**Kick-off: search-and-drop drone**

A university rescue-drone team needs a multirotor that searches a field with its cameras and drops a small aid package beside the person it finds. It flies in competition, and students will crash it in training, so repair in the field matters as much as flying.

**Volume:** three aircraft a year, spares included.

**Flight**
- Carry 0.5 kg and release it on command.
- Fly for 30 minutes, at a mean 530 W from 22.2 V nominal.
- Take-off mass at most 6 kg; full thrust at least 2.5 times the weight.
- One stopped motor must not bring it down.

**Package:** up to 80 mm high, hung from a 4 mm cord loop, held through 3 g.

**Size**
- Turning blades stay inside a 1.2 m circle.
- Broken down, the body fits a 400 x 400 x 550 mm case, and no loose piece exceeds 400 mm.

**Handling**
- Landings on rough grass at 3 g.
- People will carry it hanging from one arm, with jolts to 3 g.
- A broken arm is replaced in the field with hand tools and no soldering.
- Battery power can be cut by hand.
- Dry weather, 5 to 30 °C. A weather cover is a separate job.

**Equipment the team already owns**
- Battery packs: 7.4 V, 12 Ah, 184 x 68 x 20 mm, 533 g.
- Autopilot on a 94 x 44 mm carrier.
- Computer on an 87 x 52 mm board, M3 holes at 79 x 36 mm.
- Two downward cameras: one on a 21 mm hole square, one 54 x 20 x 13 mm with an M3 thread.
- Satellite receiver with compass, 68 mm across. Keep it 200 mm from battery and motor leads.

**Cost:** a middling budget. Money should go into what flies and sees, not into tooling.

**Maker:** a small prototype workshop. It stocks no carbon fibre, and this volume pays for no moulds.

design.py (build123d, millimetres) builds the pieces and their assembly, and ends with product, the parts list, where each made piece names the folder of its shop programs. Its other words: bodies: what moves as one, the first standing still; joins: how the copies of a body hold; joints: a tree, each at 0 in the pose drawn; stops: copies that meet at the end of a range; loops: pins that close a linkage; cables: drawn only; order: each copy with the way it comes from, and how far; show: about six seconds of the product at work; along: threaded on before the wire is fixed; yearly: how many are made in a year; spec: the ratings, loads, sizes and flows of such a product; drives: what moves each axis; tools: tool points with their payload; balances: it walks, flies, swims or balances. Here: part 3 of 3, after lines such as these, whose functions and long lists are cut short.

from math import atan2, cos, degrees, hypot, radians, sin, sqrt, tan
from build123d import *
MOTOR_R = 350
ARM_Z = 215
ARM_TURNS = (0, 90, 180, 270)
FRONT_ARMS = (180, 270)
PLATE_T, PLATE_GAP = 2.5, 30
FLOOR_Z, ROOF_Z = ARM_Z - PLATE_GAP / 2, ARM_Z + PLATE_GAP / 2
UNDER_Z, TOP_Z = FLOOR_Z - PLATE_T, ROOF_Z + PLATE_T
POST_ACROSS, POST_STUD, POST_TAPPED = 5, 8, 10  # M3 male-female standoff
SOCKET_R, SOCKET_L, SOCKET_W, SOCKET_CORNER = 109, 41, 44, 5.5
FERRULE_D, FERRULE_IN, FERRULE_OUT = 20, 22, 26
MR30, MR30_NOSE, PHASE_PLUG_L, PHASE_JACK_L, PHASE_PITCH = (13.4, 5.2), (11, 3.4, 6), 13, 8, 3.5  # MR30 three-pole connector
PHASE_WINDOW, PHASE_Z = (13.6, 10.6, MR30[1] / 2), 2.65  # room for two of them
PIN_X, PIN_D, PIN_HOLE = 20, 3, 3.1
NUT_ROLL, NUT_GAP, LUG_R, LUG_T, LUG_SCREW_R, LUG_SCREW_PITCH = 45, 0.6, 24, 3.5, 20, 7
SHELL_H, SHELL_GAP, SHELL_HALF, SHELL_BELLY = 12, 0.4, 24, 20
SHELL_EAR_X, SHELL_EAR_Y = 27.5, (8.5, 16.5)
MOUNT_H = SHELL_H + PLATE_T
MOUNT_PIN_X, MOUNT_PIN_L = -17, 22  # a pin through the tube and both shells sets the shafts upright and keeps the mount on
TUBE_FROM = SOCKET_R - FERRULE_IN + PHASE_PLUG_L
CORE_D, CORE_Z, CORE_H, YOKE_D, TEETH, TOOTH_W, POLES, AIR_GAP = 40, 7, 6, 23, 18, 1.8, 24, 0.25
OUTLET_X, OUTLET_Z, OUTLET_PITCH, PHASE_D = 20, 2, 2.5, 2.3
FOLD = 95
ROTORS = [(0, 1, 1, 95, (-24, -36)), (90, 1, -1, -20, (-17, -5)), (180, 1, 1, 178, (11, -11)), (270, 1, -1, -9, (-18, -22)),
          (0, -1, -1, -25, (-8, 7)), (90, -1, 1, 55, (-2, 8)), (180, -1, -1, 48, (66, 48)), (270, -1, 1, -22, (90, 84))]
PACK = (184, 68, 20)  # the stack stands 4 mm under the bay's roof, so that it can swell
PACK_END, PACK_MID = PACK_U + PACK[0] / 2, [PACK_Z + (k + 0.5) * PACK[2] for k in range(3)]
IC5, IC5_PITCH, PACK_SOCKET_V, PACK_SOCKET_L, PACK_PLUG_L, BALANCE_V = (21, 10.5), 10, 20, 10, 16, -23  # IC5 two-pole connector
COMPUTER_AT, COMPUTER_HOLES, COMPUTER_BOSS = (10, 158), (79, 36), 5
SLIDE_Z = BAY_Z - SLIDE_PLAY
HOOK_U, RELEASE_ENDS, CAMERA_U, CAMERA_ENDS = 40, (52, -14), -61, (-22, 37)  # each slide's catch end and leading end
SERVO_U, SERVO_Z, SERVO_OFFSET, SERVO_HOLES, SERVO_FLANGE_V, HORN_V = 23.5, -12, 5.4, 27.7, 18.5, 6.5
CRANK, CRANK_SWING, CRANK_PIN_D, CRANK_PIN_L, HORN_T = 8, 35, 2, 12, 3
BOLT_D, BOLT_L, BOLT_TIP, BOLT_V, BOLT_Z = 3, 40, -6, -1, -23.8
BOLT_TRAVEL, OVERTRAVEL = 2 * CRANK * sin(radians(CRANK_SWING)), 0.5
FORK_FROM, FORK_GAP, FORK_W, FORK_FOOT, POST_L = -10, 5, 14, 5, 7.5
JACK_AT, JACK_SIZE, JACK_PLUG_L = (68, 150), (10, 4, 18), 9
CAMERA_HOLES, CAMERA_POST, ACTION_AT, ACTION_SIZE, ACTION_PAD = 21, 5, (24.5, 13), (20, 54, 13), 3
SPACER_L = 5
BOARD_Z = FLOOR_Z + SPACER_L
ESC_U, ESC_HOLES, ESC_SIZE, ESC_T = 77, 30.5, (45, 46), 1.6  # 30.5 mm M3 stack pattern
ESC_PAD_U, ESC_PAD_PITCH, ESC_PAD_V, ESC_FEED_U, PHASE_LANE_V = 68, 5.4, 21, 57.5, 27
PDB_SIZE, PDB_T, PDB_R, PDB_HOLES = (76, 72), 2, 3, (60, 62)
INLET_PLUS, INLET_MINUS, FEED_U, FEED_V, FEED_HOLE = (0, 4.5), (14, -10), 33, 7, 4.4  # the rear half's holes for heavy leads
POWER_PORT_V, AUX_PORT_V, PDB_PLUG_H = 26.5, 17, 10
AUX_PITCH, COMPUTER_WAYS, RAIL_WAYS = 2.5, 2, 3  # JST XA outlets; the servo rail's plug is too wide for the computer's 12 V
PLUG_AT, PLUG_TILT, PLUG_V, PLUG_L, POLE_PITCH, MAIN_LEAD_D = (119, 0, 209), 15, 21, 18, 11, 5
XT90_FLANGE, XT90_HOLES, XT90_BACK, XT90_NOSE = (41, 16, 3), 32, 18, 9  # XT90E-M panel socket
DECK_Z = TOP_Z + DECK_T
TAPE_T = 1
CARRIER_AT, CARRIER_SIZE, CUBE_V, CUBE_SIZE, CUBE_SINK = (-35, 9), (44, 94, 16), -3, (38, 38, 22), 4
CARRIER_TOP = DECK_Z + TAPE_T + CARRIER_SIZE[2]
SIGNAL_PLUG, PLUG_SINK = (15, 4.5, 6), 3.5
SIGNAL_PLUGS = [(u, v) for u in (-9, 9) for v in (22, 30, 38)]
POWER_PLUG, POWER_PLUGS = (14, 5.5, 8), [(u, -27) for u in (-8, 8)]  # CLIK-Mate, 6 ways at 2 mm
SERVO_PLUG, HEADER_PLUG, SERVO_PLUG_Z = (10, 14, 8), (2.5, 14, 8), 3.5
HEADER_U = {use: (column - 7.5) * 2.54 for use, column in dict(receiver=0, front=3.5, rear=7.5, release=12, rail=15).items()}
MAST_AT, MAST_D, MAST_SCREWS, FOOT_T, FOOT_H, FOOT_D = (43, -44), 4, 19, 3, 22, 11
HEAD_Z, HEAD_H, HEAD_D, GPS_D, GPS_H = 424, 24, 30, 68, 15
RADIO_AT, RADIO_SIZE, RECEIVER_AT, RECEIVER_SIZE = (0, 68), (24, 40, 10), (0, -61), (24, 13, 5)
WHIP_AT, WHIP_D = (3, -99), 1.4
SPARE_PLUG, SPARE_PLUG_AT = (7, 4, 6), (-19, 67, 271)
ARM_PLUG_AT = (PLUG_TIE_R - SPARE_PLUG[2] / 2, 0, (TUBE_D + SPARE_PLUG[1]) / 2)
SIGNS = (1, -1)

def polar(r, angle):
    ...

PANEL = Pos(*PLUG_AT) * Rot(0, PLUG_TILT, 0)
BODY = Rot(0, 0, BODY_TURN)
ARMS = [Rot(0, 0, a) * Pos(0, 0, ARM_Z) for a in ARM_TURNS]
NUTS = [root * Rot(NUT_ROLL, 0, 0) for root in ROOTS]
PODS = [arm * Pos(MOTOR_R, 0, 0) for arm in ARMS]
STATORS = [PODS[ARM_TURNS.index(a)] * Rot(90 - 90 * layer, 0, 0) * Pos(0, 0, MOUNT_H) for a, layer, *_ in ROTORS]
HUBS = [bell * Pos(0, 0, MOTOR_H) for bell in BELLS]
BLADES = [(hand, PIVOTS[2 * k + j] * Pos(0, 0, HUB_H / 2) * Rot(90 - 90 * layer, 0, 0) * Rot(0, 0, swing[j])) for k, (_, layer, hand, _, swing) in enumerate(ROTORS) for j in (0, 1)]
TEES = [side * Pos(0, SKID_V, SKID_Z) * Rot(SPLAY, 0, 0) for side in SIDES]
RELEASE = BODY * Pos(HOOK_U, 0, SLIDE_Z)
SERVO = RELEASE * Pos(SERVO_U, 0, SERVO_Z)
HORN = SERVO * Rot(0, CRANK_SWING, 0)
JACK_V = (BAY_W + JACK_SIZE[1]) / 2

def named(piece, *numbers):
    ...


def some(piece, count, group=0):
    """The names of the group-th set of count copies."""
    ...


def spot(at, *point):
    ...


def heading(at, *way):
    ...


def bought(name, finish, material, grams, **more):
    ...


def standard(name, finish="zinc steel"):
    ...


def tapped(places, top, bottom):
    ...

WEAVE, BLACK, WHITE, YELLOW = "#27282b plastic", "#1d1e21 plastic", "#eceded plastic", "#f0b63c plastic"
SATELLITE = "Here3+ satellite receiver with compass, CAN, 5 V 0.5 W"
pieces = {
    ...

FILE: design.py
    "Satellite receiver": bought(SATELLITE, "#25292b plastic", "plastic", 50),
    "Receiver window": bought(SATELLITE, "clear", "PC", 1),
    "Telemetry radio": bought("900 MHz telemetry radio with elbow antenna, 5 V 1 W", "black plastic", "plastic", 32),
    "Control receiver": bought("2.4 GHz control receiver, 5 V 0.3 W", "black plastic", "plastic", 4),
    "Whip antenna": bought("2.4 GHz sleeve whip antenna", "black plastic", "copper", 2),
    "Antenna tie": bought("self-adhesive cable tie 7.6 wide", WHITE, "PA6", 0.6),
    **{name: bought("cable tie 4.8 wide", WHITE, "PA6", 0.4) for name in ("Arm tie", "Plug tie")},
    "Tail tie": bought("cable tie 2.5 wide", BLACK, "PA6", 0.2),
    "Carrier tape": bought("double-sided damping foam tape 1 mm", "black foam", "foam", 1.5),
    "Receiver tape": bought("double-sided foam tape 1 mm", "black foam", "foam", 0.3),
    "Tape strip": bought("white cloth tape 15 wide", "#dcdde2 plastic", "fabric", 0.4),
    "Frame post": bought("aluminium hexagon standoff M3 x 30, male-female, 5 across", "black paint", "aluminium", 1.7,
                         threads=[*tapped([(0, 0)], 0, POST_TAPPED), {"male": True, "d": 3, "pitch": 0.5, "from": [0, 0, PLATE_GAP], "to": [0, 0, PLATE_GAP + POST_STUD]}]),
    "Board spacer": bought("nylon hexagon spacer M3 x 5, tapped", "#d9c04a plastic", "PA6", 0.1, threads=tapped([(0, 0)], 0, SPACER_L)),  # holds its screw as a stud
    # Screws that end in an insert, a tapped hole or a plain nut have a nylon locking patch, which isn't drawn
    "Thumb screw": bought("DIN 653 knurled thumb screw M3x8", "zinc steel", "steel", 2.6, threads=[{"male": True, "d": 3, "pitch": 0.5, "from": [0, 0, 0], "to": [0, 0, -8]}]),
    "Socket bolt": standard("ISO4762 M3x45"),
    "Frame bolt": standard("ISO4762 M3x40"),
    "Mount bolt": standard("ISO4762 M3x35", "blackened steel"),
    "Leg bolt": standard("ISO4762 M3x30"),
    "Skid bolt": standard("ISO4762 M3x20"),
    "Bracket screw": standard("ISO4762 M3x12"),
    **{name: standard("ISO4762 M3x14") for name in ("Board screw", "Post bolt")},
    "Motor screw": standard("ISO4762 M3x6", "blackened steel"),
    **{name: standard("ISO4762 M3x8", "blackened steel") for name in ("Propeller screw", "Main socket screw")},
    **{name: standard("ISO4762 M3x6") for name in ("Bay screw", "Computer screw")},
    "Lug screw": standard("ISO4762 M2x10", "blackened steel"),
    "Lug nut": standard("ISO4032 M2"),
    "Socket nut": standard("ISO4032 M3"),
    "Deck screw": standard("ISO7380 M3x10"),
    "Holder screw": standard("ISO7380 M3x8"),
    "Mast screw": standard("ISO10642 M3x12"),
    "Action camera screw": standard("ISO10642 M3x10"),
    "Servo screw": standard("TAPPING 2.2x9.5"),
    "Camera screw": standard("TAPPING 2.2x6.5"),
    **{name: standard("ISO10511 M3") for name in ("Frame nut", "Mount nut", "Bracket nut", "Leg nut", "Skid nut", "Board nut", "Mast nut")},
    **{name: standard("INSERT M3x5", "brass") for name in ("Bay insert", "Socket insert", "Holder insert")},
    "Roof insert": standard("INSERT M3x4", "brass"),
    "Ferrule pin": standard("ISO2338 3x20", "stainless steel"),
    "Mount pin": standard("ISO2338 3x22", "stainless steel"),
    "Release pin": standard("ISO2338 3x40", "stainless steel"),
}

# ---- Rotors and blades
ROTOR_NAMES = [f"{'upper' if layer > 0 else 'lower'} rotor {ARM_TURNS.index(a) + 1}" for a, layer, *_ in ROTORS]
BLADE_COPIES = [f"Blade {'CCW' if hand > 0 else 'CW'}-{sum(h == hand for h, _ in BLADES[:k + 1])}" for k, (hand, _) in enumerate(BLADES)]
BLADE_NAMES = [f"{rotor.replace('rotor', 'blade')}{end}" for rotor in ROTOR_NAMES for end in "ab"]
BLADE_SWINGS = [swing for *_, swings in ROTORS for swing in swings]


def motor_fixed(k):
    return some("Motor base", 1, k) + some("Motor core", 1, k) + some("Motor winding", 1, k) + some("Bearing outer ring", 2, k)


def motor_turning(k):
    return some("Motor bell", 1, k) + some("Motor magnets", 1, k) + some("Motor shaft", 1, k) + some("Bearing inner ring", 2, k)


def hub_parts(k):
    return some("Propeller hub", 1, k) + some("Blade pivot", 2, k) + some("Blade washer", 4, k)


bodies = {"frame": ["Bottom plate-1"], "release crank": ["Servo horn-1", "Crank pin-1"], "release pin": ["Release pin-1", "Pin collar-1"]}
joints, drives, stops = [], [], []
for k, name in enumerate(ROTOR_NAMES):
    bodies[name] = motor_turning(k) + hub_parts(k) + some("Propeller screw", 2, k)
    joints.append({"name": name, "type": "hinge", "on": "frame", "moves": name, "at": spot(STATORS[k], 0, 0, CORE_Z), "axis": [0, 0, ROTORS[k][2]]})
    drives.append({"joint": name, "by": [f"Motor base-{k + 1}", f"Motor bell-{k + 1}"], "rated": 0.25, "peak": 0.4, "speed": 6200 * 6})
for k, name in enumerate(BLADE_NAMES):
    bodies[name], fork, ends = [BLADE_COPIES[k]], f"Propeller hub-{k // 2 + 1}", [-FOLD - BLADE_SWINGS[k], FOLD - BLADE_SWINGS[k]]
    joints.append({"name": name, "type": "hinge", "on": ROTOR_NAMES[k // 2], "moves": name, "at": spot(BLADES[k][1], 0, 0, 0), "axis": [0, 0, 1], "range": ends, "holds_by": [fork, BLADE_COPIES[k]]})
    stops += [{"joint": name, "at": end, "between": [BLADE_COPIES[k], fork]} for end in ends]
joints += [
    {"name": "release", "type": "hinge", "on": "frame", "moves": "release crank", "at": spot(SERVO, 0, HORN_V, 0), "axis": heading(BODY, 0, -1, 0), "range": [0, 2 * CRANK_SWING]},
    {"name": "release pin", "type": "slide", "on": "frame", "moves": "release pin", "at": spot(RELEASE, FORK_GAP, BOLT_V, BOLT_Z), "axis": heading(BODY, 1, 0, 0), "range": [0, round(BOLT_TRAVEL, 2)]},
]
drives.append({"joint": "release", "by": ["Servo-1", "Servo horn-1"], "rated": 0.1, "peak": 0.2, "speed": 600})

joins = [
    *[pair for n in range(1, 5) for pair in (
        [f"Arm tube-{n}", f"Arm ferrule-{n}", "glue"], [f"Ferrule pin-{n}", f"Arm ferrule-{n}", "glue"], [f"Mount pin-{n}", f"Arm tube-{n}", "glue"], [f"Lead bush-{n}", f"Arm tube-{n}", "press"],
        [f"Arm band-{n}", f"Arm tube-{3 + (n - 1) // 2}", "glue"], [f"Skid cap-{n}", f"Skid-{(n + 1) // 2}", "press"])],
    *[pair for k in range(8) for pair in ([f"Phase plug-{k + 1}", f"Arm ferrule-{k // 2 + 1}", "glue"], [f"Phase jack-{k + 1}", f"Arm socket-{k // 2 + 1}", "glue"])],
    *[[name, "Arm tube-2", "tie"] for name in ("Plug tie-1", "Tail tie-1", "Arm tie-1")], ["Plug tie-1", "Spare plug-2", "tie"], ["Leg tape-1", "Leg-2", "glue"],
    ["Whip antenna-1", "Antenna tie-1", "press"],  # the tie's ratchet keeps it drawn tight on the whip
    *[[name, "Battery bay-1", "snap"] for name in ("Release carriage-1", "Camera carriage-1")], *[[name, "Camera carriage-1", "glue"] for name in some("Camera cushion", 3)],
    *[[strap, name, "tie"] for strap in some("Pack strap", 2) for name in ["Pack cassette-1", *some("Battery pack", 3)]],
    # The inserts are knurled, and melted in
    *[[name, "Battery bay-1", "press"] for name in some("Roof insert", 4) + some("Bay insert", 6)], *[[f"Socket insert-{n}", f"Arm socket-{n}", "press"] for n in range(1, 5)],
    *[[name, "Plug holder-1", "press"] for name in some("Holder insert", 6)],
    # The plugs hold by their sprung contacts and latches
    *[[f"Pack plug-{n}", f"Battery pack-{n}", "press"] for n in (1, 2, 3)], *[[f"Main plug-{n}", f"Main socket-{n}", "press"] for n in (1, 2)],
    *[[f"Main plug-{n}", "Plug grip-1", "glue"] for n in (1, 2)],
    *[[name, "Carrier-1", "press"] for name in some("Signal plug", len(SIGNAL_PLUGS)) + some("Power plug", 2) + some("Servo plug", 2) + some("Header plug", 3)],
    # The radios and the release's socket are stuck on with acrylic tape, which isn't drawn
    *[[name, "Top plate-1", "glue"] for name in ("Telemetry radio-1", "Control receiver-1")], ["Release socket-1", "Battery bay-1", "glue"],
    *[[name, "Top plate-1", "glue"] for name in ("Tape strip-1", "Antenna tie-1")], ["Release pin-1", "Pin collar-1", "glue"],
    ["Carrier tape-1", "Deck-1", "glue"], ["Carrier-1", "Carrier tape-1", "glue"],
    ["Mast-1", "Mast foot-1", "glue"], ["Mast head-1", "Mast-1", "glue"], ["Receiver tape-1", "Mast head-1", "glue"], ["Satellite receiver-1", "Receiver tape-1", "glue"],
]


# ---- Electrics
# 22.2 V, 24 A mean, 128 A for seconds: three 2S 12 Ah packs -> one series harness, 10 AWG, with a keyed IC5 plug for each pack; any plug may go to any pack.
# Harness -> two XT90 pairs side by side, 12 A mean and 65 A peak each; one grip draws both, as the main switch and stop -> four 10 AWG leads -> power board.
# 22.2 V, 64 A peak, twice: power board, an 80 A fuse and a shunt each -> 10 AWG -> front and rear 4 x 45 A controller.
# Each of the eight motors, 16 A peak: one channel of the nearer controller -> three 18 AWG phase wires -> MR30 pair in the arm's root -> the motor. No brakes or encoders.
# No chip cuts the packs off in flight: the autopilot counts the charge drawn, turns home at 21.0 V and lands at 19.8 V.
# The packs are kept as a set, charged through their balance ports, and checked there cell by cell before each flight.
# The four small rails each come from a short-circuit-proof module.
# 5 V 2 A, twice: each half of the power board -> the autopilot's POWER 1 and POWER 2, six ways each, with its current (25 mV an ampere) and the battery's voltage.
# The autopilot feeds the satellite receiver (CAN) and both radios (serial, RC in).
# 5 V 2 A: power board, three-way plug (plus, ground, spare ground) -> the servo header's rail, at AUX 1. Release servo: AUX 4 gives it the pulse and the rail's 5 V; its end points are set to the crank's 70 degrees.
# 12 V 2 A: power board, two-way plug -> computer and its fan. The computer feeds both cameras and talks to the autopilot (serial).
# Throttle signals: MAIN 5 to 8 -> front controller, MAIN 1 to 4 -> rear controller. The pilot's motor cut stops all eight; on link loss the autopilot flies home.
# A lead to a radio, receiver, camera, servo, autopilot or controller has all its cores, the return included, in the one to three cables drawn for it
SHEATH = {"black": "#1a1a1c", "grey": "#45474d", "red": "#d2302c", "brown": "#7a4a2a", "white": "#eceded", "blue": "#5a9be0", "green": "#49c9a0", "purple": "#7a3fa0", "silver": "#c4c6ca"}


def through(points, at=BODY):
    """points: (u, v, z), or (u, v, z, du, dv, dz) with a heading."""
    return [["frame", spot(at, *p[:3]), *([heading(at, *p[3:])] if p[3:] else [])] for p in points]


def cable(d, colour, *points):
    return {"d": d, "finish": f"{SHEATH[colour]} plastic", "through": through(points)}


def motor_leads(arm):
    """From both motors round into the tube's open end, past both pins, to the plugs in the ferrule."""
    leads, turn, bend = [], MOTOR_R + SHELL_EAR_X + 1.5, 3.2 * PHASE_D
    for layer in SIGNS:
        for k in (-1, 0, 1):
            (y, z), beside_pin = (polar(4, roll + layer * 90 - 34 * k) for roll in (NUT_ROLL, 90))
            y0, z0 = layer * k * OUTLET_PITCH, layer * (MOUNT_H + OUTLET_Z)
            crown = max(z0 * layer, z * layer + 2 * bend)
            loop = [(MOTOR_R + OUTLET_X, y0, z0, 1, 0, 0), (turn, y0, layer * crown, 1, 0, 0), (turn + (crown - z * layer) / 2, (y + y0) / 2, (z + layer * crown) / 2, 0, (y - y0) / 10, -layer)]
            inside = [(turn, y, z), (MOTOR_R + 15, y, z), (MOTOR_R + MOUNT_PIN_X, *beside_pin), (SOCKET_R + PIN_X, y, z), (TUBE_FROM, layer * k * PHASE_PITCH, layer * PHASE_Z)]
            leads.append({"d": PHASE_D, "finish": f"{SHEATH['grey']} plastic", "through": through(loop + [(*p, -1, 0, 0) for p in inside], ARMS[arm])})
    return leads


def jack_leads(arm):
    """From the socket's two jacks, in two flat threes, to the controller's pads."""
    frame, leads = BODY.inverse() * ARMS[arm], []
    su, sv = (1 if c > 0 else -1 for c in spot(frame, 1, 0, 0)[:2])
    for j, (layer, k) in enumerate((layer, k) for layer in (-1, 1) for k in (1, 0, -1)):
        y, z, level, pad = su * sv * k, layer * PHASE_Z, BOARD_Z + ESC_T + 4 + 1.3 * layer, ESC_PAD_U + j * ESC_PAD_PITCH
        in_socket = [(SOCKET_R - FERRULE_IN - PHASE_JACK_L, y * PHASE_PITCH, z, -1, 0, 0), (SOCKET_R - SOCKET_L, y * PHASE_PITCH, z, -1, 0, 0)]
        u, v = (abs(c) for c in spot(frame, *in_socket[1][:3])[:2])
        lane = PHASE_LANE_V - k * PHASE_PITCH / sqrt(2)
        r = (v - lane) / (1 + 1 / sqrt(2))
        in_frame = [(su * (u + r / sqrt(2) - r), sv * (lane + r), (2 * (ARM_Z + z) + level) / 3, 0, -sv, (level - ARM_Z - z) / 16), (su * (u + r / sqrt(2)), sv * lane, level, su, 0, 0),
                    *[(su * (pad - 12), sv * lane, level, su, 0, 0)] * (j > 0), (su * pad, sv * ESC_PAD_V, BOARD_Z + ESC_T + 1.6, su, -sv * (1 - k / 2), -0.4 - 0.2 * layer)]
        leads.append({"d": PHASE_D, "finish": f"{SHEATH[('black', 'purple', 'red')[j % 3]]} plastic", "through": through(in_socket, ARMS[arm]) + through(in_frame)})
    return leads


PDB_TOP, PLUG_TOP, POWER_TOP = BOARD_Z + PDB_T, CARRIER_TOP - PLUG_SINK + SIGNAL_PLUG[2], CARRIER_TOP - PLUG_SINK + POWER_PLUG[2]
LEAD_U, LEAD_Z, (JACK_U, JACK_Z) = PACK_END + PACK_SOCKET_L + PACK_PLUG_L, PDB_TOP + 3 * MAIN_LEAD_D + 0.5, JACK_AT
HEADER_V, HEADER_Z = CARRIER_AT[1] - (CARRIER_SIZE[1] + SERVO_PLUG[1]) / 2, DECK_Z + TAPE_T + SERVO_PLUG_Z + SERVO_PLUG[2] / 2
COMPUTER_U, COMPUTER_Z = COMPUTER_AT


def from_plug(k):
    u, v = SIGNAL_PLUGS[k]
    return CARRIER_AT[0] + u, CARRIER_AT[1] + v, PLUG_TOP


def from_board(u, v):
    return (u, v, PDB_TOP, 0, 0, 1), (u, v, PDB_TOP + PDB_PLUG_H, 0, 0, 1)


def to_power_plug(k):
    u, v = POWER_PLUGS[k]
    return CARRIER_AT[0] + u, CARRIER_AT[1] + v, POWER_TOP, -1, -0.3, -0.6


def from_header(use, du=0, dz=0):
    return CARRIER_AT[0] + HEADER_U[use] + du, HEADER_V, HEADER_Z + dz, 0, -1, 0


def pack_pole(k, pole, way):
    """pole: 1 plus, -1 minus. way: 1 leaves the plug, -1 enters it."""
    return LEAD_U, PACK_SOCKET_V + pole * IC5_PITCH / 2, PACK_MID[k], way, 0, 0


def main_pole(x, side, pole):
    """Heading forward, along the connector. The plus poles are the inner ones."""
    return *spot(PANEL, x, side * (PLUG_V - pole * POLE_PITCH / 2), 0), *heading(PANEL, -1, 0, 0)


def series_link(k):
    """From one pack's plus to the next one's minus, in a loop wider than the poles are apart."""
    way, z = Vector(0, -IC5_PITCH, PACK[2]).normalized(), (PACK_MID[k] + PACK_MID[k + 1]) / 2
    r, middle = 3.1 * MAIN_LEAD_D, Vector(LEAD_U + 18, PACK_SOCKET_V, z)
    return cable(MAIN_LEAD_D, "black", pack_pole(k, 1, 1), (*(middle - way * r), 1, 0, 0), (*(middle + Vector(r, 0, 0)), *way), (*(middle + way * r), -1, 0, 0), pack_pole(k + 1, -1, -1))


def main_lead(colour, side, pole, u, v):
    """From a main socket, over the rear controller, down into the power board."""
    start, r = main_pole(-XT90_BACK, side, pole), LEAD_Z - PDB_TOP
    return cable(MAIN_LEAD_D, colour, start, (76, (4 * start[1] + v) / 5, LEAD_Z, -1, (v - start[1]) / 35, 0), (40, v, LEAD_Z, -1, 0, 0), (u + r, v, LEAD_Z, -1, 0, 0), (u, v, PDB_TOP, 0, 0, -1))


PLUG_END = XT90_FLANGE[2] + PLUG_L
cables = [
    *[lead for arm in range(4) for lead in motor_leads(arm) + jack_leads(arm)],
    # the battery's harness: two series links, and each end forked to both main plugs
    series_link(0), series_link(1),
    cable(MAIN_LEAD_D, "red", pack_pole(2, 1, 1), (154, 34, 172), (167, 31, 182), (165, 23, 196), main_pole(PLUG_END, 1, 1)),
    cable(MAIN_LEAD_D, "red", pack_pole(2, 1, 1), (147, 17, 184), (156, 0, 185), (153, -12, 193), main_pole(PLUG_END, -1, 1)),
    cable(MAIN_LEAD_D, "black", pack_pole(0, -1, 1), (163, 26, 141), (162, 39, 173), (156, 33, 190), main_pole(PLUG_END, 1, -1)),
    cable(MAIN_LEAD_D, "black", pack_pole(0, -1, 1), (146, 3, 159), (154, -18, 190), main_pole(PLUG_END, -1, -1)),
    # main sockets to the power board, and on to the controllers
    *[main_lead("red", s, 1, s * INLET_PLUS[0], s * INLET_PLUS[1]) for s in SIGNS], *[main_lead("black", -s, -1, s * INLET_MINUS[0], s * INLET_MINUS[1]) for s in SIGNS],
    *[cable(MAIN_LEAD_D, colour, (s * FEED_U, s * v, PDB_TOP + 1, s, 0, 0.7), (s * (FEED_U + ESC_FEED_U) / 2, s * v, PDB_TOP + 5, s, 0, 0), (s * ESC_FEED_U, s * v, BOARD_Z + ESC_T + 1, s, 0, -0.7))
      for s in SIGNS for colour, v in (("red", FEED_V), ("black", -FEED_V))],
    # power board to the autopilot's two power ports, the last stretch in one sleeve
    cable(3, "red", *from_board(0, POWER_PORT_V), (8, 5, 236), (6, -16, 248), (-8, -17, 258), (-17, -15, 260), (-32, -16, 262), to_power_plug(0)),
    cable(3, "black", *from_board(0, -POWER_PORT_V), (1, -25, 240), (-8, -20, 257), to_power_plug(1)),
    cable(7, "silver", (-7, -18.5, 257), (-17, -16.5, 259.5)),
    # power board to the computer and to the servo header's rail
    *[cable(1.6, colour, *from_board(k, AUX_PORT_V), (8 + k, 25, 225), (16 + k, 46, 212), (17 + k, 48, UNDER_Z, 0, 0, -1), (35, 50, 187 + k, 1, 0, -0.1),
            (COMPUTER_U + 38 + k, 50.5, COMPUTER_Z + 12, 0, 0, -1)) for k, colour in ((-AUX_PITCH / 2, "red"), (AUX_PITCH / 2, "black"))],
    *[cable(1.6, colour, *from_board(-k, -AUX_PORT_V), (7 - k, -22, 236), (1 - k, -44, 243), (-8, -55, HEADER_Z + k, -1, 0, 0), (*from_header("rail", 0, k)[:3], 0, 1, 0))
      for k, colour in ((-AUX_PITCH / 2, "red"), (AUX_PITCH / 2, "black"))],
    # servo header to the release's socket, and its plug to the servo
    cable(2, "brown", from_header("release"), (-15, -55, 239), (-16, -52, 228), (-18, -35, 226), (-22, 1, 227), (-18, 38, 225), (-15, 46, 210), (-14, 46, UNDER_Z, 0, 0, -1), (-3, 43, 188, 1, 0, 0),
          (JACK_U - 16, JACK_V + 1, 187, 1, 0, -0.1), (JACK_U, JACK_V, JACK_Z + JACK_SIZE[2], 0, 0, -1)),
    cable(2, "brown", (JACK_U, JACK_V, JACK_Z - JACK_PLUG_L, 0, 0, -1), (JACK_U - 3, 48, 118), (HOOK_U + 18, SERVO_FLANGE_V + 18.5, SLIDE_Z + SERVO_Z - 2, 0, -1, 0)),
    # autopilot to satellite receiver, telemetry radio, computer and the rear controller's telemetry
    cable(4.5, "black", (MAST_AT[0] - 3, MAST_AT[1] - 18, HEAD_Z + HEAD_H + TAPE_T, 0, 0.2, -1), (40, -53, 408), (38, -45, 360), (35, -34, 317), (27, -19, 287), (13, 2, 270), (-1, 26, 263), (-17, 50, 262)),
    *[cable(1.2, colour, (-17 + k, 50, 262, -1, 1, 0), (-26 + k, 52, 260), (from_plug(5)[0] - 3 + k, *from_plug(5)[1:], -0.3, -0.6, -1)) for colour, k in (("red", -0.7), ("black", 0.7))],
    cable(2, "black", (*from_plug(3), 0.6, 0, 1), (-15, 32, 260, 1, 0, 0), (-5, 34, 249, 0, 0, -1), (-5, 34, 235, 0, 0, -1), (-5, RADIO_AT[1] - RADIO_SIZE[1] / 2, ROOF_Z - 6, 0, 1, 0)),
    cable(2, "red", (*from_plug(4), 1, 0, 0.5), (-10, 38, 258, 1, -0.1, -0.2), (22, 34, 236, 0.2, 0, -1), (24, 47, 212, 0, 0.3, -1), (24, 49, FLOOR_Z - 1, 0, 0, -1), (39, 54, 188, 1, 0, -0.3), (COMPUTER_U + 42, 50, COMPUTER_Z + 12, 0, 0, -1)),
    cable(2, "red", (*from_plug(2), 0.5, 0.3, 1), (-28, 57, 266, 1, 0.3, 0), (5, 60, 242), (32, 56, 237.5), (54, 44, 237), (66, 26, 237), (76, 4, 235), (88, -2, 234.5, 1, 0, -0.2), (96, -2, 225, 0, 0, -1), (ESC_U + 20, -2, BOARD_Z + ESC_T + 3, 0, 0, -1)),
    # servo header to both controllers and the control receiver
    *[cable(1.4, colour, from_header("front", k, 2), (-43 + k, -55, 249), (-38 + k, -67 - k, 242), (-30, -71 - k, 238), (-21 + k, -63, 241), (-18 + k, -51, 234, 0, 0.3, -1), (-27 + k, -38 + k, 224, -0.6, 1, 0),
            (-60, -6 + k, 222, -1, 0.4, 0), (-88, k, 218, -1, 0, -0.2), (-ESC_U - 20, k, BOARD_Z + ESC_T + 3, -0.3, 0, -1)) for colour, k in (("white", -1.6), ("blue", 0), ("green", 1.6))],
    cable(2, "grey", from_header("rear"), (-27, -54, 243), (-17, -50, 236), (-10, -44, 224), (30, -38, 225), (70, -8, 227), (ESC_U + 20, 2, BOARD_Z + ESC_T + 3, 0, 0, -1)),
    *[cable(1.4, colour, from_header("receiver", 0, k), (-46, -58, 241 + k), (-30, -62 - k, 238), (-14, -66 - k, 238), (-6 + k, -62, 244), (3 + k, -52, 243), (8 + k, -47, 235, 0.2, 0, -1), (8 + k, RECEIVER_AT[1] + RECEIVER_SIZE[1] / 2, ROOF_Z - 3, 0, -1, 0))
      for colour, k in (("white", 0), ("green", 1.6), ("black", -1.6))],
    # spare leads: the satellite receiver's CAN branch, and a serial one parked on the far arm
    cable(1.4, "blue", (-17, 50, 262, -0.3, 1, 0.2), (*SPARE_PLUG_AT, 0, 1, 0.4)),
    cable(2, "red", (*from_plug(1), 0.2, 0.5, 1), (-28, 58, 261), (10, 66, 240), (45, 66, 239), (70, 84, 238), (95, 100, 236), (*spot(BODY.inverse() * ARMS[1], *ARM_PLUG_AT), 1, 1, 0)),
    # antenna lead
    cable(1.8, "white", (RECEIVER_SIZE[0] / 2, RECEIVER_AT[1] + 3, ROOF_Z - 3.5, 1, 0.2, 0), (20, -51, 228, 0.4, 1, 0.6), (21, -49, 237, 0, -0.5, 1), (24, -62, 242), (33, -80, 237, 0.1, -1, -0.4)),
    cable(1.4, "black", (33, -80, 237, 0.1, -1, -0.4), (30, -96, 229), (15, -99, 203, -1, 0, -0.8), (*WHIP_AT, ROOF_Z - 24, -0.5, 0, 1)),
    # cameras to the computer
    cable(1.5, "white", (CAMERA_U, 12.5, 114, 0, 1, 0), (CAMERA_U + 2, 36, 114, 0.2, 1, 0), (-44, 48, 130), (COMPUTER_U - 43.5, 48, COMPUTER_Z - 4, 1, 0, 0.3)),
    cable(2.5, "black", (CAMERA_U + ACTION_AT[0], ACTION_SIZE[1] / 2 + ACTION_AT[1], 110, 0, 1, 0), (-33, 55, 126, 0.2, 0, 1), (COMPUTER_U - 40, 50.5, COMPUTER_Z - 12, 0, 0, 1)),
]


# ---- Order of assembly
def put(copies, way=(0, 0, 1), travel=40, at=BODY):
    return {"put": [copies] if isinstance(copies, str) else copies, "from": heading(at, *way), "travel": travel}


UP, DOWN = (0, 0, 1), (0, 0, -1)


def arm_steps(n):
    arm, nuts = ARMS[n], NUTS[n]
    steps = [{"group": f"pod {k + 1}", "steps": [{"put": motor_fixed(k) + motor_turning(k)}, put(f"Motor plate-{k + 1}", DOWN, 20, STATORS[k]), put(some("Motor screw", 4, k), DOWN, 20, STATORS[k]),
                                                 put(f"Mount shell-{2 * n + 1 + k // 4}", DOWN, 20, STATORS[k])]} for k in (n, n + 4)]
    bands = some("Arm band", 2, n - 2) if ARM_TURNS[n] in FRONT_ARMS else ["Tail tie-1", "Arm tie-1"] if n == 1 else []
    steps.append({"group": f"arm {n + 1}", "steps": [
        {"put": [f"Arm tube-{n + 1}"]}, *[put(band, (1, 0, 0), 220, arm) for band in bands], put(f"Arm ferrule-{n + 1}", (-1, 0, 0), 55, arm), put(f"Ferrule pin-{n + 1}", (0, 1, 0), 25, nuts),
        put(f"Mount pin-{n + 1}", UP, 25), put(f"Lead bush-{n + 1}", (1, 0, 0), 10, arm), put(f"@pod {n + 1}", UP, 30), put(f"@pod {n + 5}", DOWN, 30),
        put(some("Mount bolt", 4, n), UP, 55), put(some("Mount nut", 4, n), DOWN), *[put(plug, (-1, 0, 0), 30, arm) for plug in some("Phase plug", 2, n)]]})
    return steps + [put(f"@arm {n + 1}", (1, 0, 0), 50, arm), put(f"Arm nut half-{2 * n + 1}", (0, 1, 0), 30, nuts), put(f"Arm nut half-{2 * n + 2}", (0, -1, 0), 30, nuts),
                    put(some("Lug screw", 4, n), (0, 1, 0), 20, nuts), put(some("Lug nut", 4, n), (0, -1, 0), 15, nuts)]


def socket_steps(n):
    return {"group": f"socket {n + 1}", "steps": [{"put": [f"Arm socket-{n + 1}"]}, put(f"Socket insert-{n + 1}", UP, 10), put(some("Socket nut", 4, n), UP, 10),
                                                  *[put(jack, (1, 0, 0), 45, ARMS[n]) for jack in some("Phase jack", 2, n)]]}


def leg_steps(n):
    tee, bolt_way = TEES[n], (2 * n - 1, 0, 0)
    nut_way = (1 - 2 * n, 0, 0)
    return [put(f"Leg-{n + 1}", DOWN, 40, tee), *[put("Leg tape-1", DOWN, 140, tee)] * n, put(f"Leg tee-{n + 1}", DOWN, 40, tee), put(some("Leg bolt", 2, n), bolt_way, 40, tee), put(some("Leg nut", 2, n), nut_way, 15, tee),
            put(f"Skid-{n + 1}", (1, 0, 0), 200, tee), put(some("Skid bolt", 2, n), (0, 1, 0), 30, tee), put(some("Skid nut", 2, n), (0, -1, 0), 15, tee),
            put(f"Skid cap-{2 * n + 1}", (1, 0, 0), 25, tee), put(f"Skid cap-{2 * n + 2}", (-1, 0, 0), 25, tee)]


order = [
    {"group": "bay", "steps": [{"put": ["Battery bay-1"]}, put(some("Roof insert", 4), UP, 10), put(some("Bay insert", 4), (0, 1, 0), 10), put(named("Bay insert", 5, 6), (1, 0, 0), 10)]},
    {"group": "battery", "steps": [{"put": ["Pack cassette-1"]}, *[put(copy, UP, 70) for copy in some("Battery pack", 3)], {"put": some("Pack strap", 2), "in_place": "tied"}]},
    {"group": "release", "steps": [{"put": ["Release carriage-1"]}, put("Pin collar-1", DOWN, 20), put("Release pin-1", (1, 0, 0), 50),
                                   put(["Servo-1", "Servo horn-1"], (0, 1, 0), 40), put("Crank pin-1", (0, -1, 0), 25), put(some("Servo screw", 2), (0, 1, 0), 30)]},
    {"group": "cameras", "steps": [{"put": ["Camera carriage-1"]}, put(["Main camera-1", "Action camera-1"], DOWN, 20), put(some("Camera screw", 4), DOWN, 25), put("Action camera screw-1", UP, 15),
                                   put(some("Camera cushion", 3), UP, 10)]},
    {"group": "holder", "steps": [{"put": ["Plug holder-1"]}, put(some("Holder insert", 4), (1, 0, 0), 10, BODY * PANEL), put(named("Holder insert", 5, 6), DOWN, 10),
                                  put(some("Main socket", 2), (1, 0, 0), 25, BODY * PANEL), put(some("Main socket screw", 4), (1, 0, 0), 15, BODY * PANEL)]},
    {"group": "roof", "steps": [{"put": ["Top plate-1"]}, put(["Telemetry radio-1", "Control receiver-1", "Antenna tie-1"], DOWN, 20), put("Tape strip-1")]},
    {"group": "deck", "steps": [{"put": ["Deck-1"]}, put("Mast foot-1"), put(some("Mast screw", 4), DOWN, 15), put(some("Mast nut", 4))]},
    {"group": "plugs", "steps": [{"put": ["Plug grip-1"]}, put(some("Main plug", 2), (1, 0, 0), 30, BODY * PANEL)]},
    *[socket_steps(n) for n in range(4)],
    # Each bolt is run into its sunk nut, post or spacer at once, so that nothing is loose when the frame is turned over.
    {"put": ["Bottom plate-1"]}, put("Slot grommet-1", UP, 10),
    *[put(f"@socket {n + 1}") for n in range(4)], put(some("Socket bolt", 8) + some("Frame bolt", 8), DOWN, 50),
    put(some("Board spacer", 12)), put(some("Board screw", 12), DOWN, 50),
    put("Power board-1"), *[put([f"Speed controller-{n}", f"Controller heat sink-{n}"]) for n in (1, 2)], put(some("Board nut", 12)),
    put("@holder"), put(some("Holder screw", 2), DOWN, 15),
    put(some("Leg bracket", 2), DOWN), put(some("Bracket screw", 8), DOWN), put(some("Bracket nut", 8)), put(some("Frame post", 4), UP, 45), put(some("Post bolt", 4), DOWN),
    put("@bay", DOWN), put(some("Bay screw", 4)), put("Computer-1", (0, 1, 0), 8), put(some("Computer screw", 4), (0, 1, 0), 30),
    *leg_steps(0), *leg_steps(1),
    put("@roof", UP, 120), put(some("Frame nut", 20)), put("Whip antenna-1", UP, 30),
    put("@deck"), put(some("Deck screw", 4)), put("Carrier tape-1"), put(["Carrier-1", "Autopilot-1", *some("Carrier screw", 4)]), put(some("Signal plug", len(SIGNAL_PLUGS)) + some("Power plug", 2)),
    *[put(plug, (0, -1, 0), 12) for plug in some("Servo plug", 2) + some("Header plug", 3)],
    put("Mast-1"), put("Mast head-1"), put("Receiver tape-1"), put(["Satellite receiver-1", *some("Receiver window", 2)]),
    *[step for n in range(4) for step in arm_steps(n)], put(some("Spare plug", 2)), {"put": ["Plug tie-1"], "in_place": "tied"},
    put("@battery", (1, 0, 0), 200), put(some("Thumb screw", 2), (1, 0, 0), 15), put("@release", (1, 0, 0), 80), put("@cameras", (-1, 0, 0), 80),
    put(["Release socket-1", "Release plug-1"], (0, 1, 0), 10), put(some("Pack plug", 3), (1, 0, 0), 15),
    *[step for k, hub in enumerate(HUBS) for step in (put(hub_parts(k) + BLADE_COPIES[2 * k:2 * k + 2], UP, 25, hub), put(some("Propeller screw", 2, k), UP, 20, hub))],
    put("@plugs", (1, 0, 0), 15, BODY * PANEL),
]

product = {
    "name": "Coaxial X8 search-and-drop multirotor",
    "yearly": 3,
    "pieces": pieces,
    "bodies": bodies,
    "joins": joins,
    "joints": joints,
    "stops": stops,
    "loops": [{"type": "slot", "between": ["release pin", "release crank"], "at": spot(HORN, 0, BOLT_V, -CRANK), "axis": heading(BODY, 0, 1, 0), "along": [0, 0, 1]}],
    "drives": drives,
    "tools": [{"on": "Release carriage-1", "at": spot(RELEASE, 0, BOLT_V, BOLT_Z), "payload_kg": 0.5}],
    "balances": True,  # it flies
    "cables": cables,
    "order": order,
    "show": [{"move": {name: -swing for name, swing in zip(BLADE_NAMES, BLADE_SWINGS)}, "seconds": 1},
             {"move": {name: 1080 for name in ROTOR_NAMES}, "seconds": 2.5, "steady": True},
             {"move": {"release": 2 * CRANK_SWING, **{name: 1800 for name in ROTOR_NAMES}}, "seconds": 1.25, "steady": True},
             {"move": {"release": 0, **{name: 2520 for name in ROTOR_NAMES}}, "seconds": 1.25, "steady": True}],
    "spec": {"grams": 4810, "volts": 22.2, "watts": 530, "run_hours": 0.5,
             "loads": [{"on": "Mount shell-1", "newtons": 37, "way": [0, 0, 1], "at": spot(PODS[0], 0, 0, SHELL_H)},  # full thrust; the four arms are alike
                       {"on": "Release pin-1", "newtons": 15, "way": [0, 0, -1], "at": spot(RELEASE, 0, BOLT_V, BOLT_Z)}]},  # the load at 3 g
}
